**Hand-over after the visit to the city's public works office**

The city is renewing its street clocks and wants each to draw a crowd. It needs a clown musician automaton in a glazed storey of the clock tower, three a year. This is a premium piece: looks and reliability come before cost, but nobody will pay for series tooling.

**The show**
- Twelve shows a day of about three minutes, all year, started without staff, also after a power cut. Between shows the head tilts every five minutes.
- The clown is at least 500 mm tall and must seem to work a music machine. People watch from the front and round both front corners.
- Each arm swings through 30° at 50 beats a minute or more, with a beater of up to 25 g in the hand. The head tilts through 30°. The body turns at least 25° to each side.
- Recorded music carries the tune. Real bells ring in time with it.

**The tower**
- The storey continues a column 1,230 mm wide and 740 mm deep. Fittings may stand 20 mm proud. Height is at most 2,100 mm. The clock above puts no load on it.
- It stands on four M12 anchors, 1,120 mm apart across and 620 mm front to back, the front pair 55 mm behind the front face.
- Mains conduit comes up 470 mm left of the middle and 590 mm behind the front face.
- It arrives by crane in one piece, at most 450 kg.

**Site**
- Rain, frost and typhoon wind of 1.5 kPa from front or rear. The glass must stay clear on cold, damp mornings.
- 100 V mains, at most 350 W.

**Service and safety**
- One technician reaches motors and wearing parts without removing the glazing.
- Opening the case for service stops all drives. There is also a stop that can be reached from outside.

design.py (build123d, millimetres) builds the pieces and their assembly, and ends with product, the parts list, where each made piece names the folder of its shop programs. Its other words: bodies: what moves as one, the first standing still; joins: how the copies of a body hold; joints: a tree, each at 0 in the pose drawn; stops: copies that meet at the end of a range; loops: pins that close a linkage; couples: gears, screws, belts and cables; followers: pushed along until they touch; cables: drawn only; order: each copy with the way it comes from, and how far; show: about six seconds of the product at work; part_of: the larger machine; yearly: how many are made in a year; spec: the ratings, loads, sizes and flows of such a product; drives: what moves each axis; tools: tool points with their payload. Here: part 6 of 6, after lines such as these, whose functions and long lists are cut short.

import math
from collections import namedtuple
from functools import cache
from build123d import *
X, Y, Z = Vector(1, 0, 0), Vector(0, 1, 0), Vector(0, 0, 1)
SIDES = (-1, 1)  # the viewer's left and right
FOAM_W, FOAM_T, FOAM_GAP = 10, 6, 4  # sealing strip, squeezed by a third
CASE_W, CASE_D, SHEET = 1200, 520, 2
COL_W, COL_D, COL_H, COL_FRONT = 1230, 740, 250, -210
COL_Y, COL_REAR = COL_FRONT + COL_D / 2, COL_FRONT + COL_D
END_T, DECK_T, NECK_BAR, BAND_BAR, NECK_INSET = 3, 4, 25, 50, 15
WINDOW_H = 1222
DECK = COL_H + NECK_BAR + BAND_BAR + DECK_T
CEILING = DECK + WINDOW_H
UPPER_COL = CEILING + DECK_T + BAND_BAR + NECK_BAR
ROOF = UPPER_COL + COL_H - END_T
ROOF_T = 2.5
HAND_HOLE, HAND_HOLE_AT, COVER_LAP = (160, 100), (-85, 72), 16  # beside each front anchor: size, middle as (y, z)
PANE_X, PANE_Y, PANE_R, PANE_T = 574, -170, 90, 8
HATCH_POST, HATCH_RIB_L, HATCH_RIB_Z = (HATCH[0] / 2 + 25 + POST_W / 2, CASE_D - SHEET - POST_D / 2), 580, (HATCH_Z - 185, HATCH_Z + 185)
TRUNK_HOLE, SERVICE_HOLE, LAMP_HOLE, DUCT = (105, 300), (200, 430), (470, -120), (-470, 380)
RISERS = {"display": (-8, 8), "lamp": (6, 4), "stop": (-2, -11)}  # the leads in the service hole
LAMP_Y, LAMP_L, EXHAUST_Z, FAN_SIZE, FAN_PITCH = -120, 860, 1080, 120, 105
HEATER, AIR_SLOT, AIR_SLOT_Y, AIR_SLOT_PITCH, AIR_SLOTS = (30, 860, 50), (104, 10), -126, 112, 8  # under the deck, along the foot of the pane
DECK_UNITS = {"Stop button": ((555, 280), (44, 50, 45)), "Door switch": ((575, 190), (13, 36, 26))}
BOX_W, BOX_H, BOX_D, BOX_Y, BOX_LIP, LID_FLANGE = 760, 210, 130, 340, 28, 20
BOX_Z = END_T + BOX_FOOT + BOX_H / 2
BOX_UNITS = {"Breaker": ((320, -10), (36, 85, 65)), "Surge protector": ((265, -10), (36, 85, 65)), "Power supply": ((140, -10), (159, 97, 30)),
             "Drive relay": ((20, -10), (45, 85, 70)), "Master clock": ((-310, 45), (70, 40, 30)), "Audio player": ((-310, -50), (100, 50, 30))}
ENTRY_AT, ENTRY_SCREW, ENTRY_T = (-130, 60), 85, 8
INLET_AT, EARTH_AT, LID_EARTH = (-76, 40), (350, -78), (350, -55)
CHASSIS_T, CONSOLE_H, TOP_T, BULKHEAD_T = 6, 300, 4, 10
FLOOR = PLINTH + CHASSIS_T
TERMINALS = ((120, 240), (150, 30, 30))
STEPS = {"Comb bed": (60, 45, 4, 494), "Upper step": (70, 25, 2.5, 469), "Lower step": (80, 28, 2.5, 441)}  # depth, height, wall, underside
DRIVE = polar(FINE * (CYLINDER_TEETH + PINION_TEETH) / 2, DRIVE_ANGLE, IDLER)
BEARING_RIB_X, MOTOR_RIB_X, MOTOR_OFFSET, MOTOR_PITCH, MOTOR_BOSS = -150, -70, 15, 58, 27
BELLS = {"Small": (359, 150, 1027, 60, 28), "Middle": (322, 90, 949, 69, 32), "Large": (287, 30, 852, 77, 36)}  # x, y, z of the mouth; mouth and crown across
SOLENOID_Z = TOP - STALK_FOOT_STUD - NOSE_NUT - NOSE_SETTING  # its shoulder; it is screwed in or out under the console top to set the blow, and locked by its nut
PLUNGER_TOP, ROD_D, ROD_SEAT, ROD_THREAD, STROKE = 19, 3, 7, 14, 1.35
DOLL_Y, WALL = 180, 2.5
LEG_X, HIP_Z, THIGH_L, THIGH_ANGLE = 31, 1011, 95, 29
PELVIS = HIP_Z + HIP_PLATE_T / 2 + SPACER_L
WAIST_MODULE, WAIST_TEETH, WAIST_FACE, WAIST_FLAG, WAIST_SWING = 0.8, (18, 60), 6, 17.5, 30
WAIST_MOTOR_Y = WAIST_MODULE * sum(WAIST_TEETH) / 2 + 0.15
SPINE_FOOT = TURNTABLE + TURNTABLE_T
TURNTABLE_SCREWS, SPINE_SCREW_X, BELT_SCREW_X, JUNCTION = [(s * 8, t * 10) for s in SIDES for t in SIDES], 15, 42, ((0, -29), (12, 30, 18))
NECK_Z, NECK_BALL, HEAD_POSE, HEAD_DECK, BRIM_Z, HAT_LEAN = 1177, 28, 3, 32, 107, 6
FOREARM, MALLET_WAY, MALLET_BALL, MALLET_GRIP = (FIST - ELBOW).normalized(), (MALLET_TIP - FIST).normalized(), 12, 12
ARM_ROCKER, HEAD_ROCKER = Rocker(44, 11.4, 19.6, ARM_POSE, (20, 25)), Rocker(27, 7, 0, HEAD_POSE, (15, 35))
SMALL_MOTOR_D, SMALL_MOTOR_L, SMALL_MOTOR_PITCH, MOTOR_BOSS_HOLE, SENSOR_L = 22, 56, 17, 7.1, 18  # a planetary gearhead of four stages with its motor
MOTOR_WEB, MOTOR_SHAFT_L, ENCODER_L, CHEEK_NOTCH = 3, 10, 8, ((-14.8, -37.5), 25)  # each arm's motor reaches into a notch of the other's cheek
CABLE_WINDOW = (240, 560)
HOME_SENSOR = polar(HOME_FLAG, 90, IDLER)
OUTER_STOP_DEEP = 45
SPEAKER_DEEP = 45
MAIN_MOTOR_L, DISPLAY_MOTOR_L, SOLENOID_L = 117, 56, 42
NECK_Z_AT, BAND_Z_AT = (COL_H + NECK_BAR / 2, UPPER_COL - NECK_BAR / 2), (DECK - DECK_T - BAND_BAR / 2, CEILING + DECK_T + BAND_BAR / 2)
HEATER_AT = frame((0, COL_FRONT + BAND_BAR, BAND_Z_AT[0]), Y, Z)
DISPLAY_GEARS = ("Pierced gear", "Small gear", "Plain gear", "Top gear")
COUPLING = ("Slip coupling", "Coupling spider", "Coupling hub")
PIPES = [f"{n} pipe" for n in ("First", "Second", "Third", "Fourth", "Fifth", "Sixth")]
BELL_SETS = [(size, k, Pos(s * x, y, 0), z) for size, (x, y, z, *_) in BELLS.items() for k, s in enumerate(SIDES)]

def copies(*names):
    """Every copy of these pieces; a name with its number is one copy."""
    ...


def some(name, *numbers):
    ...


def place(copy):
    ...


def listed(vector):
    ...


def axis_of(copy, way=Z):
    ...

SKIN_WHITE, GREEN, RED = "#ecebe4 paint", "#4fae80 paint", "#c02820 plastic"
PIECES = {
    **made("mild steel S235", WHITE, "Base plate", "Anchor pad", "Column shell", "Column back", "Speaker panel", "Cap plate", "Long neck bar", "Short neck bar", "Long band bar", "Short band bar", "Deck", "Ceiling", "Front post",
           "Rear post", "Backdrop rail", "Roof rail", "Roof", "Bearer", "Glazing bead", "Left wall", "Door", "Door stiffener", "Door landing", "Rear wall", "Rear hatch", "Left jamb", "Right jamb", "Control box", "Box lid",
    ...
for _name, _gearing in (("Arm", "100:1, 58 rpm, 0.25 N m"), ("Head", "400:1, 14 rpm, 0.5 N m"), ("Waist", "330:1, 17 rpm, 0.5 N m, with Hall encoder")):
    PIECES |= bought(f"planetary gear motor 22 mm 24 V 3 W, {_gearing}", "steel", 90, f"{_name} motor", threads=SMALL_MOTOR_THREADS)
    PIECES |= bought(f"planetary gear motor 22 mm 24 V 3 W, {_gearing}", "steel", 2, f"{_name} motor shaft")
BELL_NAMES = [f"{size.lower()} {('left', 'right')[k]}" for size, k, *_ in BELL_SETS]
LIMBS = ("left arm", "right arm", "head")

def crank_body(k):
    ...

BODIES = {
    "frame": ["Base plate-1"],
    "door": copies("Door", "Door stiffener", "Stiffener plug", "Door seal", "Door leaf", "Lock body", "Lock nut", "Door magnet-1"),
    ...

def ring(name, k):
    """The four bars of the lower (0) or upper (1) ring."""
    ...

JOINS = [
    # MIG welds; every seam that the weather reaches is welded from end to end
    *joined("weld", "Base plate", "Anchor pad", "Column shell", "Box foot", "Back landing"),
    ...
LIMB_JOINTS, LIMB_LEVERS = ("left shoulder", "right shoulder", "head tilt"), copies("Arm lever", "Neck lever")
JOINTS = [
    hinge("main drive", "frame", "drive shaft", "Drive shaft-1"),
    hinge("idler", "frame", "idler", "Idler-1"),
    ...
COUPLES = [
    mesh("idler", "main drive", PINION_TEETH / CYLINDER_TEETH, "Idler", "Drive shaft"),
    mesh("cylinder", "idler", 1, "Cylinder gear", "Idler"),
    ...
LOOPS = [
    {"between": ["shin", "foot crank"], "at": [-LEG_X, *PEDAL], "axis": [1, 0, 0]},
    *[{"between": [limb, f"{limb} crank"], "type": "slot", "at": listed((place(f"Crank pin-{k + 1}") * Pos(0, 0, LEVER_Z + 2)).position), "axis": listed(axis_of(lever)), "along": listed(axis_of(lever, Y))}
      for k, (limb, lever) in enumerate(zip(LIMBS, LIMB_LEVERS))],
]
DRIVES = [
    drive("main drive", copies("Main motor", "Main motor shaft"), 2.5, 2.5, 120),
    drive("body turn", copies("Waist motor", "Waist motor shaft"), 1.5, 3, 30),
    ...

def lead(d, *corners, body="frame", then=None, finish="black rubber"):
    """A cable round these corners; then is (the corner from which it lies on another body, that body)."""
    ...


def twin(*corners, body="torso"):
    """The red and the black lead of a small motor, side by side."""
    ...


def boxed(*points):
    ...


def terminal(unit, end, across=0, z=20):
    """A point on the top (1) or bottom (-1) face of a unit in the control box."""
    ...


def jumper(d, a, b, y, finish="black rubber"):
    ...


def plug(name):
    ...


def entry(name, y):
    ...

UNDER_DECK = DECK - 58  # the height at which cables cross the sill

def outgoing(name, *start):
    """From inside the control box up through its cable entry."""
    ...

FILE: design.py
def rising(name, z):
    """Up through the deck, behind the backdrop."""
    return [(SERVICE_HOLE[0] + RISERS[name][0], SERVICE_HOLE[1] + RISERS[name][1], height) for height in (UNDER_DECK, z)]


def earth_lead(*corners):
    """From the earth stud of the control box."""
    return lead(2, *boxed((*EARTH_AT, 12), *corners), finish="#6aa832 plastic")


def from_terminals(dx, z):
    (x, y), size = TERMINALS
    return [(x + dx, y, FLOOR + size[2]), (x + dx, y, z)]


def in_doll(*points):
    return [(x, DOLL_Y + y, z) for x, y, z in points]


def behind(copy, distance):
    return (place(copy) * Pos(0, 0, -distance)).position


def doll_lead(d, *corners):
    return lead(d, *corners, body="torso")


def speaker_lead(k, name):
    (x, y), size = BOX_UNITS["Audio player"]
    y, over, end = y + 12 * SIDES[k], BOX_Z + BOX_H / 2 + 20 + 8 * k, behind(f"Speaker-{k + 1}", -SPEAKER_DEEP)
    inside = boxed((x, y, SHEET + size[2]), (x, y, ENTRY_AT[1]), entry(name, y), entry(name, over - BOX_Z))
    return lead(3, *inside, inside[-1] + Y * 45, (end.X, inside[-1].Y + 45, over), (end.X, inside[-1].Y + 45, end.Z), end)


JUNCTION_TOP = SPINE_FOOT + JUNCTION[1][2]
DISPLAY_END = behind("Display motor-1", DISPLAY_MOTOR_L)
STOP_AT, SWITCH_AT = (Vector(*unit[0], DECK) for unit in DECK_UNITS.values())
FAN_WAY, STOP_END = boxed(entry("fan", 0))[0].X, behind("Outer stop-1", OUTER_STOP_DEEP)
ENCODER_Z = behind("Waist motor-1", SMALL_MOTOR_L + ENCODER_L / 2).Z
HEATER_END = (HEATER_AT * Pos(0, 0, HEATER[2] - 15)).position + X * HEATER[1] / 2

# Rails: 100 V AC, 4 A, from the inlet, where the site's cable plugs in, through the breaker to the heater (1.5 A), the surge protector and the supply.
# Earth goes to a stud in the box, which is welded to the frame, and on to surge protector, supply, lid and heater.
# 24 V, 6.2 A, from the supply (4.8 A with two bells struck, the most at one time): always on for the board's logic, master clock, audio player, lamp and fan;
# through the drive relay, whose coil lies in series with both stop buttons and the switches of door and rear hatch, for all motors and solenoids.
# 5 V, 0.3 A, from the board's converter, for its controller and the waist's encoder.
# Board to load: main motor (1.2 A), arm and head motors (0.2 A each) by low-side switches, waist motor (0.2 A) by a bridge, its encoder by two pulled-up inputs, six solenoids
# (0.35 A each) by low-side switches, five home sensors by divided inputs, all through the trunk and the terminal block; display motor, lamp and fan by leads of their own.
# The fan fills the lower column; its air rises past the heater and through the deck, up the pane, round the backdrop and out by the hatch's filter.
# The board starts the audio player, which feeds the two speakers.
# A black lead that runs alone is a sheath with all the cores of its load. Leads are tied to the frame every 300 mm, and those of fan and lid have a loop that lets their covers off; ties and loops are not drawn
CABLES = [
    lead(5, *boxed((BOX_W / 2 - 12, *INLET_AT), (terminal("Breaker", -1)[0], *INLET_AT), terminal("Breaker", -1, 0, INLET_AT[1]))),
    earth_lead((*EARTH_AT, INLET_AT[1]), (BOX_W / 2 - 12, INLET_AT[0] - 4, INLET_AT[1])),
    *[earth_lead((*EARTH_AT, 22), (end[0], EARTH_AT[1], 22), end) for end in (terminal("Surge protector", -1, 9, 22), terminal("Power supply", -1, 60, 22))],
    earth_lead((*EARTH_AT, 70), (*LID_EARTH, 100), (*LID_EARTH, BOX_D + FOAM_GAP - 10)),
    jumper(4, terminal("Breaker", 1), terminal("Surge protector", 1, 9), 55),
    jumper(4, terminal("Surge protector", 1, -9), terminal("Power supply", 1, 60), 60),
    jumper(3, terminal("Power supply", 1, -60), terminal("Drive relay", 1, 14), 55, RED),
    jumper(3, terminal("Power supply", 1, -70), terminal("Drive relay", 1, 20), 49),
    lead(5, *boxed((BOX_UNITS["Drive relay"][0][0] - 22.5, plug("supply")[1], 40), (*plug("supply")[:2], 40), plug("supply"))),
    *[lead(3, *boxed(plug(name), (*plug(name)[:2], 24), (-240, plug(name)[1], 24), (-240, BOX_UNITS[unit][0][1], 24), (BOX_UNITS[unit][0][0] + BOX_UNITS[unit][1][0] / 2, BOX_UNITS[unit][0][1], 24)))
      for name, unit in (("clock", "Master clock"),)],
    lead(4, *boxed(plug("audio"), (*plug("audio")[:2], 24), (-260, plug("audio")[1], 24))),
    lead(10, *outgoing("trunk"), (*TRUNK_HOLE, UNDER_DECK), (*TRUNK_HOLE, FLOOR + 22), (TRUNK_HOLE[0], TERMINALS[0][1] + TERMINALS[1][1] / 2, FLOOR + 22)),
    lead(4, *outgoing("display"), *rising("display", DISPLAY_END.Z), (SERVICE_HOLE[0] - 8, 480, DISPLAY_END.Z), DISPLAY_END + Y * (480 - DISPLAY_END.Y), DISPLAY_END),

    lead(4, *outgoing("lamp"), *rising("lamp", UPPER_COL + 30), (540, SERVICE_HOLE[1], UPPER_COL + 30), (540, LAMP_Y, UPPER_COL + 30), (*LAMP_HOLE, UPPER_COL + 30), (*LAMP_HOLE, CEILING - 10), (LAMP_L / 2, LAMP_Y, CEILING - 10)),
    lead(4, *outgoing("fan"), (FAN_WAY, BOX_Y + 105, UNDER_DECK), (FAN_WAY, BOX_Y + 105, COL_H - 11), (FAN_WAY, COL_REAR - 29, COL_H - 11), (FAN_WAY, COL_REAR - 29, COL_H / 2), (FAN_SIZE, COL_REAR - 15, COL_H / 2),
         (FAN_SIZE / 2, COL_REAR - 15, COL_H / 2)),
    lead(6, *outgoing("heater", terminal("Breaker", 1, 0, ENTRY_AT[1]), (BOX_UNITS["Breaker"][0][0], 80, ENTRY_AT[1]), entry("heater", 80)), (70, 0, UNDER_DECK), (HEATER_END.X + 50, -40, HEATER_END.Z),
         HEATER_END + X * 50, HEATER_END),
    lead(4, *outgoing("stop", terminal("Drive relay", 1, -14, ENTRY_AT[1]), (6, 60, ENTRY_AT[1]), entry("stop", 60)), *rising("stop", DECK + 25), (STOP_AT.X, SERVICE_HOLE[1] - 11, DECK + 25), STOP_AT + (0, 25, 25)),
    lead(3, STOP_AT + (15, -25, 14), SWITCH_AT + (0, 18, 14)),
    lead(3, STOP_AT + (-12, 25, 36), (STOP_AT.X - 12, 440, DECK + 36), (STOP_END.X + 4, 440, DECK + 36), (STOP_END.X + 4, 440, STOP_END.Z), STOP_END + X * 4),
    lead(3, STOP_END - X * 4, (STOP_END.X - 4, 455, STOP_END.Z), (HATCH_POST[0] - 26, 455, STOP_END.Z), (HATCH_POST[0] - 26, HATCH_POST[1] - 6.5, STOP_END.Z)),
    lead(5, *from_terminals(-35, DRIVE[1] - MOTOR_OFFSET), (85, DRIVE[0], DRIVE[1] - MOTOR_OFFSET), (MOTOR_RIB_X + BULKHEAD_T + MAIN_MOTOR_L, DRIVE[0], DRIVE[1] - MOTOR_OFFSET)),
    lead(2, *from_terminals(-70, 495), (-245, CABLE_WINDOW[0], 495), (-245, CABLE_WINDOW[0], HOME_SENSOR[1]), (-245, *HOME_SENSOR), behind("Home sensor-5", 0)),
    *[speaker_lead(k, name) for k, name in enumerate(("left speaker", "right speaker"))],
    *[lead(3, *from_terminals(s * (24 - 7 * k), 590 + 15 * k), (s * x, CABLE_WINDOW[0], 590 + 15 * k), (s * x, y, 590 + 15 * k), (s * x, y, SOLENOID_Z - SOLENOID_L))
      for k, (x, y, *_) in enumerate(BELLS.values()) for s in SIDES],
    lead(4, (75, 225, FLOOR + 20), (75, 195, FLOOR + 20), (75, 195, 708), *in_doll((LEG_X - 4, 0, 708), (LEG_X - 4, 0, HIP_Z + 11), (0, 0, PELVIS - 11), (0, 0, SPINE_FOOT + 11), (0, JUNCTION[0][1] + 6, SPINE_FOOT + 11)), then=(5, "torso")),
    lead(2.5, (62, 225, FLOOR + 20), (62, 205, FLOOR + 20), (62, 205, 716), *in_doll((LEG_X + 2, 3, 716), (LEG_X + 2, 3, HIP_Z + 14), (LEG_X + 7, WAIST_MOTOR_Y + 5, HIP_Z + 14), (20, WAIST_MOTOR_Y + 5, HIP_Z + 14),
                                                                                    (20, WAIST_MOTOR_Y + 5, ENCODER_Z), (8, WAIST_MOTOR_Y + 5, ENCODER_Z))),
    lead(2, (55, 225, FLOOR + 20), (55, 190, FLOOR + 20), (55, 190, 712), *in_doll((LEG_X + 2, -3, 712), (LEG_X + 2, -3, HIP_Z + 13), (LEG_X + 5, -33, HIP_Z + 13), (0, -33, HIP_Z + 13), (0, -WAIST_FLAG, HIP_Z + 13)), behind("Home sensor-4", 0)),
    *twin(behind("Arm motor-1", SMALL_MOTOR_L), behind("Arm motor-1", SMALL_MOTOR_L + 8), *in_doll((34, -29, 1100), (34, -29, 1083), (15, -29, 1083))),
    *twin(behind("Arm motor-2", SMALL_MOTOR_L), behind("Arm motor-2", SMALL_MOTOR_L + 8), *in_doll((-33, 15, 1080), (-33, -29, 1080), (-15, -29, 1080))),
    *twin(*in_doll((0, -51, NECK_Z - HEAD_ROCKER.centres - 10.5), (0, -51, 1130), (0, -31, 1100), (0, -31, JUNCTION_TOP))),
    doll_lead(1.6, behind("Home sensor-1", 0), behind("Home sensor-1", 7), *in_doll((-15, -34, 1132), (-15, -34, 1098), (-14.5, -32, JUNCTION_TOP))),
    doll_lead(1.6, behind("Home sensor-2", 0), behind("Home sensor-2", 6), *in_doll((16, 32, 1132), (17, 32, 1079), (33, 20, 1079), (33, -26, 1079), (15, -26, 1079))),
    doll_lead(1.6, behind("Home sensor-3", 0), behind("Home sensor-3", 10), *in_doll((18, -22, 1164), (18, -33, 1130), (16, -33, 1098), (14.5, -32, JUNCTION_TOP))),
]


def put(way, travel, *names):
    """These copies come from one way, together."""
    return [{"put": copies(*names), "from": listed(way), "travel": travel}]


def each(travel, *names, way=Z):
    """Each copy comes along its own axis; those that lie alike go in one step."""
    steps = {}
    for copy in copies(*names):
        steps.setdefault(tuple(round(v, 4) + 0 for v in axis_of(copy, way)), []).append(copy)
    return [{"put": same, "from": list(axis), "travel": travel} for axis, same in steps.items()]


def first(*names):
    return [{"put": copies(*names)}]


def group(name, steps, way=None, travel=0, path=None):
    """Built aside, then put as one."""
    return [{"group": name, "steps": steps}, {"put": [f"@{name}"], **({"path": path} if path else {"from": listed(way), "travel": travel})}]


def bearing(name, k, way, travel=25):
    return put(way, travel, f"{name} outer ring-{k}", f"{name} inner ring-{k}")


def rings(name, k, way):
    return put(way, 60, *ring(name, k)[0]) + put(way, 60, *ring(name, k)[1])


def rocker_steps(k):
    """Into a plate that is there: bush, sensor, motor, crank and shaft."""
    out, (crank, shaft, *_) = axis_of(f"Doll bush-{k}"), crank_body(k)
    return (each(25, f"Doll bush-{k}") + put(-out, 25, f"Home sensor-{k}") + each(10, f"Sensor nut-{k}") + put(-out, 25, shaft.replace(" shaft", ""), shaft) + each(15, *some("Small motor screw", 2 * k - 1, 2 * k))
            + group(f"crank {k}", first(crank) + each(15, f"Crank pin-{k}"), out, 20) + each(15, f"Motor set screw-{k}")
            + put(-out, 60, ("Shoulder shaft-1", "Shoulder shaft-2", "Neck shaft-1")[k - 1]))


def lever_steps(k):
    return each(45, LIMB_LEVERS[k - 1]) + each(10, f"Lever set screw-{k}")


def singly(travel, *names):
    return [step for copy in copies(*names) for step in each(travel, copy)]


def reached(travel, way, *names):
    """Each copy is carried in from outside, against that way, and then goes in along its own axis."""
    return [{"put": [copy], "path": [listed(axis_of(copy) * travel), listed(way)]} for copy in copies(*names)]


def carried(*names, path):
    """One after the other, each along that path from its place outward."""
    return [{"put": [copy], "path": [listed(move) for move in path]} for copy in copies(*names)]


def pipe_rank(k, s):
    steps = first(f"{PIPES[0]}-{k}")
    for n, name in enumerate(PIPES[1:], 1):
        steps += put(s * X, 10, f"Pipe bead-{5 * (k - 1) + n}") + put(s * X, 10, f"{name}-{k}")
    return group(f"pipe rank {k}", steps + put(-Z, 15, f"Pipe rail-{k}") + put(Z, 15, *some("Pipe cap", *range(6 * k - 5, 6 * k + 1))), Z, 30)


def bell_steps(n, size, k):
    striker = first(f"Solenoid-{n}", f"Plunger-{n}") + put(Z, 25, f"Solenoid nut-{n}") + group(f"rod {n}", first(f"{size} rod-{k}") + put(-Z, 15, f"Rod nut-{n}"), Z, 15)
    return (put(Z, 25, f"Stalk foot-{n}") + put(-Z, 25, f"Stalk nut-{n}") + group(f"striker {n}", striker, -Z, 370) + put(Z, 330, f"{size} stalk-{k}")
            + group(f"bell plug {n}", first(f"Bell plug-{n}") + put(Y, 25, f"{size} hammer-{k}") + put(X, 20, f"Hammer pin-{n}"), Z, 30) + put(Z, 70, f"{size} bell-{k}") + put(Z, 12, f"Crown nut-{n}"))


def tower_skin(k, side):
    return group(f"{side} tower", first(f"{side} skin") + put(Y, 20, f"Grille backing-{k}") + put(-Y, 20, f"Grille-{k}") + put(-Y, 20, f"Grille frame-{k}")
                 + each(20, *some("Rosette", *range(4 * k - 3, 4 * k + 1))), Z, 310)


def arm_steps(k, side):
    mallet = group(f"mallet {k}", first(f"Mallet stick-{k}") + each(15, f"Mallet head-{k}"), axis_of(f"Mallet stick-{k}"), 40)
    forearm = axis_of(f"{side} arm-1", Vector(SIDES[k - 1] * FOREARM.X, FOREARM.Y, FOREARM.Z))
    return group(f"{side} arm", first(f"{side} arm") + put(forearm, 15, f"{side} glove") + mallet, axis_of(f"Shoulder shaft-{k}"), 20) + each(45, f"Arm screw-{k}")


def bracket(k, s):
    return group(f"bracket {k}", first(f"Cylinder bracket-{k}") + bearing("Cylinder", k, -s * X) + put(Y, 10, f"Bracket foot-{k}") + each(20, *some("Bracket screw", 2 * k - 1, 2 * k)), s * X, 70) + each(20, *some("Foot screw", 2 * k - 1, 2 * k)) + each(15, *some("Foot nut", 2 * k - 1, 2 * k))


def dowelled(dowels, screws):
    """A plate that stands on the chassis is pinned and screwed from below."""
    return put(-Z, 15, *some("Dowel pin", *dowels)) + each(20, *some("Chassis screw", *screws))


def anchor_cover(k, s):
    return group(f"cover {k}", first(f"Anchor cover-{k}") + put(-s * X, 10, f"Cover seal-{k}"), s * X, 20)


FRAME_STEPS = (
    first("Base plate") + put(Z, 20, "Anchor pad")
    + group("box", first("Control box") + put(-Z, 20, "Box foot") + put(-Y, 15, "Standoff", "Lid standoff", "Earth stud-1") + each(10, "Box nut"), Z, 250)
    + group("shell", first("Column shell") + put(X, 15, *some("Cover standoff", 1, 2, 3, 4)) + put(-X, 15, *some("Cover standoff", 5, 6, 7, 8)), Z, 260)
    + group("back landing", first("Back landing") + put(-Y, 15, "Back standoff"), Y, 20) + put(Z, 30, "Cap plate-1") + rings("neck", 0, Z) + rings("band", 0, Z) + put(Z, 30, "Deck")
    + put(Z, 100, "Bearer", "Glazing bead-1", "Front post", "Rear post", "Hatch post") + put(Y, 60, "Backdrop rail") + put(-X, 30, "Left wall") + put(X, 30, "Door landing")
    + group("rear wall", first("Rear wall") + put(-Y, 15, "Hatch standoff"), Y, 180) + put(Z, 30, "Ceiling") + put(-Y, 80, "Glazing bead-2")
    + rings("band", 1, Z) + rings("neck", 1, Z) + put(Z, 30, "Cap plate-2") + put(Z, 30, "Upper shell") + put(Y, 40, "Column back")
    + [step for k in (1, 2) for step in group(f"roof rail {k}", first(f"Roof rail-{k}") + put(Z, 50, *some("Lifting boss", k, k + 2)), Z, 60)]
    + group("door", first("Door") + put(-X, 20, "Door stiffener"), X, 60) + put(X, 20, "Frame leaf", "Door leaf"))  # the frame is now painted
DOOR_OPEN = {copy: listed(X * 100) for copy in copies("Door", "Door stiffener", "Door leaf")}
FITTING_STEPS = (
    [step | {"aside": DOOR_OPEN} for step in carried("Door seal", path=[X * 40, -Y * 600])]
    + each(15, "Bead plug") + reached(12, -X * 100, "Stiffener plug") + put(-Y, 620, *some("Frame nut", *range(1, 13))) + reached(20, Z * 80, *some("Frame nut", *range(13, 19)))
    + carried("Frame nut-19", "Frame nut-20", "Heater", "Heater screw", path=[Y * 50, Z * (END_T + HAND_HOLE_AT[1] - BAND_Z_AT[0]), X * 1100])
    + put(X, 40, "Lock body", "Lock handle") + carried("Lock nut", "Lock cam", "Cam screw", "Door magnet-1", path=[-X * 70, -Y * 400])
    + carried("Stop button", "Deck screw", "Door switch-1", "Switch screw-1", "Switch screw-2", path=[Z * 30, -X * 70, -Y * 550])
    + carried("Door switch-2", "Switch screw-3", "Switch screw-4", path=[-X * 60, Y * 100]) + put(Y, 60, "Outer stop") + carried("Stop nut", path=[-Y * 60, -X * 400, Y * 200]))
CONTROL_STEPS = (
    each(15, "Trunk grommet", "Service grommet", "Lamp grommet") + carried("Cable entry", path=[Y * 95, -Z * 60, Y * 100]) + reached(30, Y * 200, "Entry screw")
    + put(Y, 220, *BOX_UNITS, "Sequencer board") + each(15, "Unit screw", "Board screw", "Earth nut-1") + reached(90, Y * 300, "Mains inlet") + each(14, "Inlet nut")
    + group("box lid", first("Box lid") + put(Y, 15, "Earth stud-2") + put(-Y, 15, "Lid seal", "Earth nut-2"), Y, 80) + each(15, "Lid screw"))
BACKDROP_STEPS = (
    group("gear train", first("Gear bridge") + [step for k in range(1, 9) for step in bearing("Display", k, Y)] + put(-Y, 20, "Centre panel") + each(20, "Bridge screw")
          + [step for k, name in enumerate(DISPLAY_GEARS, 1) for step in group(name, first(name) + put(Y, 15, f"Display arbor-{k}"), -Y, 60)]
          + each(20, "Arbor clip", way=-X) + put(Y, 20, "Display coupling") + put(Y, 10, "Spacer-4", "Spacer-5")
          + group("display drive", first("Motor plate") + put(Y, 20, "Display motor", "Display motor shaft") + each(15, "Display motor screw"), Y, 20) + each(40, "Motor plate screw") + each(15, "Display set screw"),
          path=[[0, -130, 0], [0, 0, 1600]])
    + put(Z, 1600, "Left panel", "Side panel") + singly(20, "Panel screw") + put(Z, 20, "Roof") + each(20, "Roof screw")
    + put(-Z, 40, "Lamp bar") + reached(50, -Y * 200, "Lamp screw"))
MOVEMENT = group(
    "movement", first("Bedplate") + each(10, "Bedplate nut") + [step for k, name in enumerate(STEPS) for step in group(name, first(name) + each(20, *some("Step nut", 2 * k + 1, 2 * k + 2)), -Y, 20)]
    + each(20, "Step screw", "Comb nut") + put(-Y, 20, "Comb") + put(-Y, 20, "Comb clamp") + each(30, "Comb screw")
    + group("bracket 1", bracket(1, -1)[0]["steps"], -Y, 30) + bracket(1, -1)[2:]
    + group("cylinder", first("Cylinder") + each(15, "Cylinder pin") + group("axle", first("Cylinder axle") + put(-X, 60, "Cylinder cap-1"), -X, 360) + put(X, 40, "Cylinder cap-2"), X, 450)
    + bracket(2, 1) + put(-X, 25, "Cylinder gear"), -Y, 160)
CHASSIS = group(
    "chassis", first("Chassis") + put(Z, 15, "Chassis grommet")
    + group("left bulkhead", first("Left bulkhead") + bearing("Drive", 1, X) + put(X, 15, "Idler stud") + put(-X, 25, "Home sensor-5") + each(10, "Sensor nut-5")
            + group("idler", first("Idler") + put(X, 20, "Gear bush-1"), X, 30) + each(20, "Stud clip-1", way=-X)
            + group("drive shaft", first("Drive shaft") + put(X, 70, "Drive wheel") + each(15, "Hub set screw-1") + bearing("Drive", 2, X, 40), X, 60), Z, 20) + dowelled((1, 2), (1, 2))
    + group("bearing rib", first("Bearing rib") + put(-X, 15, "Drive washer"), X, 40) + dowelled((3, 4), (5, 7)) + put(X, 30, *COUPLING)
    + group("main motor", first("Motor rib") + put(X, 40, "Main motor", "Main motor shaft") + each(25, "Main motor screw"), X, 40) + dowelled((5, 6), (6, 8)) + each(15, "Slip set screw")
    + put(Z, 20, "Right bulkhead") + each(20, *some("Chassis screw", 3, 4)) + MOVEMENT + each(15, "Bedplate screw") + put(-Y, 30, "Recess sill") + each(20, *some("Chassis screw", 9, 10))
    + tower_skin(1, "Left") + tower_skin(2, "Right") + each(15, "Skin screw") + [step for k in (1, 3, 5) for step in put(Z, 15, *some("Corner post", k, k + 1))]
    + put(Z, 40, "Terminal block") + each(15, "Terminal screw"), -Y, 600)
PELVIS_STEPS = group(
    "pelvis", first("Pelvis") + bearing("Waist", 1, Z) + bearing("Waist", 2, Z) + put(-Z, 25, "Home sensor-4") + each(10, "Sensor nut-4")
    + put(-Z, 25, "Waist motor", "Waist motor shaft") + each(15, "Small motor screw-7", "Small motor screw-8")
    + put(Z, 15, "Waist pinion") + each(10, "Pinion set screw") + put(Z, 20, "Stop pin") + group("waist", first("Waist spindle") + put(-Z, 30, "Waist gear"), Z, 30) + put(-X, 30, "Waist clip") + put(-Z, 10, *some("Spacer", 1, 2, 3)) + put(-Z, 20, "Hip plate") + each(50, "Pelvis screw"), Z, 30)
LEG_STEPS = group(
    "leg", first("Thigh") + put(-X, 30, "Leg bush-1") + put(X, 30, "Leg bush-2")
    + group("shin", first("Pedal shoe") + put(-axis_of("Pedal shoe-1"), 25, "Pedal ball", "Pedal ring") + put(axis_of("Bobble-1", Z - Y / 2).normalized(), 15, "Bobble-1") + each(20, "Shin"), -axis_of("Thigh-1"), 60) + put(-X, 50, "Knee pin"), -X, 80)
TORSO_STEPS = (
    group("spine", first("Turntable") + put(Z, 10, "Waist liner") + put(Z, 20, "Belt") + each(15, "Belt screw-1", "Belt screw-2") + put(Z, 20, "Spine") + each(15, "Spine screw"), Z, 20) + each(15, "Turntable screw")
    + put(Z, 30, "Junction block") + each(15, "Belt screw-3", "Belt screw-4") + rocker_steps(3) + lever_steps(3))
DOLL_STEPS = (
    first("Pedestal") + put(Z, 45, "Support tube") + each(30, "Pedestal set screw")
    + group("standing leg", first("Standing shoe") + put((Z - Y / 2).normalized(), 15, "Bobble-2") + put(Z, 20, "Standing leg"), Z, 250) + PELVIS_STEPS + each(20, "Hip set screw") + LEG_STEPS + each(70, "Hip screw")
    + group("skirt", first("Skirt") + each(8, "Skirt stone"), Z, 80) + each(20, "Skirt screw") + TORSO_STEPS
    + [step for k in (1, 2) for step in group(f"shoulder {k}", first(f"Cheek-{k}") + rocker_steps(k), axis_of(f"Cheek-{k}"), 70)] + each(20, "Cheek screw") + lever_steps(1) + lever_steps(2)
    + arm_steps(1, "Left") + arm_steps(2, "Right")
    + group("tunic front", first("Tunic front") + put(-Y, 10, "Buckle") + put(-Y, 8, "Buckle stone"), -Y, 170) + put(Y, 70, "Tunic back") + each(60, "Tunic screw") + put(Z, 80, "Collar")
    + group("head", first("Head") + each(10, "Eye", "Nose"), axis_of("Head-1"), 50) + each(20, "Head screw")
    + group("hat", first("Hat") + each(6, "Hat stone"), axis_of("Head-1"), 30) + each(20, "Hat screw") + [step for s, side in zip(SIDES, ("Left", "Right")) for step in put(axis_of("Head-1", (s * X + Y / 2).normalized()), 50, f"{side} hair")])
CRANK_STEPS = (
    first("Outer post") + bearing("Crank", 1, X) + put(X, 25, "Lay stud") + each(15, "Lay nut")
    + group("crank shaft", first("Crank shaft") + put(-X, 70, "Crank gear") + each(15, "Hub set screw-2") + bearing("Crank", 2, X, 45), X, 70) + put(-X, 15, "Crank collar")
    + group("lay gears", first("Lay pinion") + put(X, 20, "Lay wheel") + put(-X, 20, "Gear bush-2") + put(X, 20, "Gear bush-3"), X, 50) + each(20, "Stud clip-2", way=-X)
    + group("inner post", first("Inner post") + put(Z, 10, "Oil nipple") + put(-X, 15, "Crank washer"), X, 45) + put(X, 40, "Crank sleeve")
    + group("crank", first("Crank") + put(X, 15, "Pedal pin") + put(-Z, 15, "Crank weight"), X, 25) + each(15, "Crank set screw"))
STAGE = group(
    "stage", first("Console top") + put(Z, 15, *some("Dowel pin", 7, 8, 9)) + group("pedal drive", CRANK_STEPS, Z, 30) + each(20, *some("Stage screw", 1, 2, 3, 4))
    + group("doll", DOLL_STEPS, path=[[40, 0, 0], [0, 0, 150]]) + each(20, "Pedestal screw") + put(-Z, 10, "Stage grommet")
    + group("drum", group("drum shell", first("Drum shell") + put(-Z, 20, "Drum saddle"), Z, 10) + put(Y, 10, "Drum head-1") + put(Y, 10, "Rear hoop")
            + put(-Y, 10, "Drum head-2") + put(-Y, 10, "Front hoop") + each(65, "Tension rod"), -Y, 180)
    + pipe_rank(1, -1) + pipe_rank(2, 1) + each(20, *copies("Stage screw")[4:]) + [step for n, (size, k, *_) in enumerate(BELL_SETS, 1) for step in bell_steps(n, size, k + 1)] + each(15, *some("Finial", *range(1, 11)), "Finial nut"),
    path=[[0, 0, 75], [0, -600, 0]])
CLOSING_STEPS = (
    group("rear hatch", first("Rear hatch") + put(-Y, 30, "Hatch rib") + put(-Y, 20, "Hatch seal", "Exhaust filter") + put(Z, 10, "Door magnet-2") + each(15, *some("Fan screw", 5, 6, 7, 8)), Y, 60) + each(15, "Hatch screw")
    + [step for k, side in enumerate(("Left", "Right"), 1) for step in group(f"{side} jamb", first(f"{side} jamb") + put(-Y, 25, f"Jamb bead-{k}"), -Y, 250)] + put(-Y, 220, "Side strip") + each(40, "Strip screw")
    + group("pane", first("Pane") + put(-Z, 25, "Pane gasket-1") + put(Z, 25, "Pane gasket-2") + put(Y, 20, "Pane seal"), -Y, 220) + put(-Y, 220, "Trim") + each(35, "Trim screw")
    + group("speakers", first("Speaker panel") + put(-Y, 30, "Panel rib") + put(-Y, 20, "Back seal", "Speaker", "Fan") + each(15, "Speaker screw", "Speaker nut", *some("Fan screw", 1, 2, 3, 4)), Y, 70) + each(15, "Back screw")
    + anchor_cover(1, -1) + anchor_cover(2, 1) + each(15, "Cover screw"))  # on site, once the anchors are tight
ORDER = (FRAME_STEPS + FITTING_STEPS + CONTROL_STEPS + BACKDROP_STEPS + [{"put": ["Plinth-1"], "path": [[0, 0, 95], [0, -580, 0]]}] + CHASSIS + reached(330, -Y * 600, "Chassis bolt")
         + STAGE + singly(20, *some("Top screw", 1, 3, 4, 5, 6, 7)) + reached(150, -Y * 600, "Top screw-2") + each(15, "Finial-11", "Finial-12") + CLOSING_STEPS)


def beat(k, turn, bell):
    running = {"main drive": -120 * k, "pierced gear": 24 * k, "left arm crank": 300 * k, "right arm crank": 300 * k, "head crank": 60 * k, "body turn": turn}
    return {"move": {**running, **{f"{name} plunger": STROKE * (n // 2 == bell) for n, name in enumerate(BELL_NAMES)}}, "seconds": 1, "steady": True}


product = {
    "name": "Clown musician automaton in a clock tower",
    "yearly": 3,
    "part_of": "street clock tower",
    "pieces": PIECES,
    "bodies": BODIES,
    "joins": JOINS,
    "joints": JOINTS,
    "stops": [{"joint": f"{name} plunger", "at": at, "between": [f"Plunger-{n + 1}", f"Solenoid-{n + 1}"]} for n, name in enumerate(BELL_NAMES) for at in (0, STROKE)]
    + [{"joint": "body turn", "at": s * WAIST_SWING, "between": copies("Waist gear", "Stop pin")} for s in SIDES],
    "couples": COUPLES,
    "loops": LOOPS,
    "followers": [{"joint": f"{name} hammer", "between": [BODIES[f"{name} hammer"][0], BODIES[f"{name} plunger"][1]], "toward": -1} for name in BELL_NAMES],
    "drives": DRIVES,
    "tools": [{"on": copy, "at": listed(place(copy).position), "payload_kg": 0.025} for copy in copies("Mallet head")],
    "cables": CABLES,
    "order": ORDER,
    "show": [beat(k, turn, (k - 1) % 3) for k, turn in enumerate((-28, -14, 14, 28, 14, 0), 1)],
    "spec": {"grams": 360000, "size": [COL_W, COL_D, ROOF + ROOF_T], "volts": 100, "watts": 350, "hot": {"Heater-1": 85},
             "work": [{"drive": f"{limb} crank", "by": "motor", "out": joint, "travel": 30, "newtons": torque, "rated": rated}
                      for limb, joint, torque, rated in zip(LIMBS, LIMB_JOINTS, (500, 500, 300), (250, 250, 500))],
             "loads": [{"on": "Pane-1", "newtons": 2100, "way": [0, 1, 0], "at": [0, PANE_Y, DECK + WINDOW_H / 2]},  # a typhoon, 1.5 kPa
                       {"on": "Rear hatch-1", "newtons": 1140, "way": [0, -1, 0]},  # the same from behind
                       {"joint": "main drive", "newton_metres": 2.5}]},
}
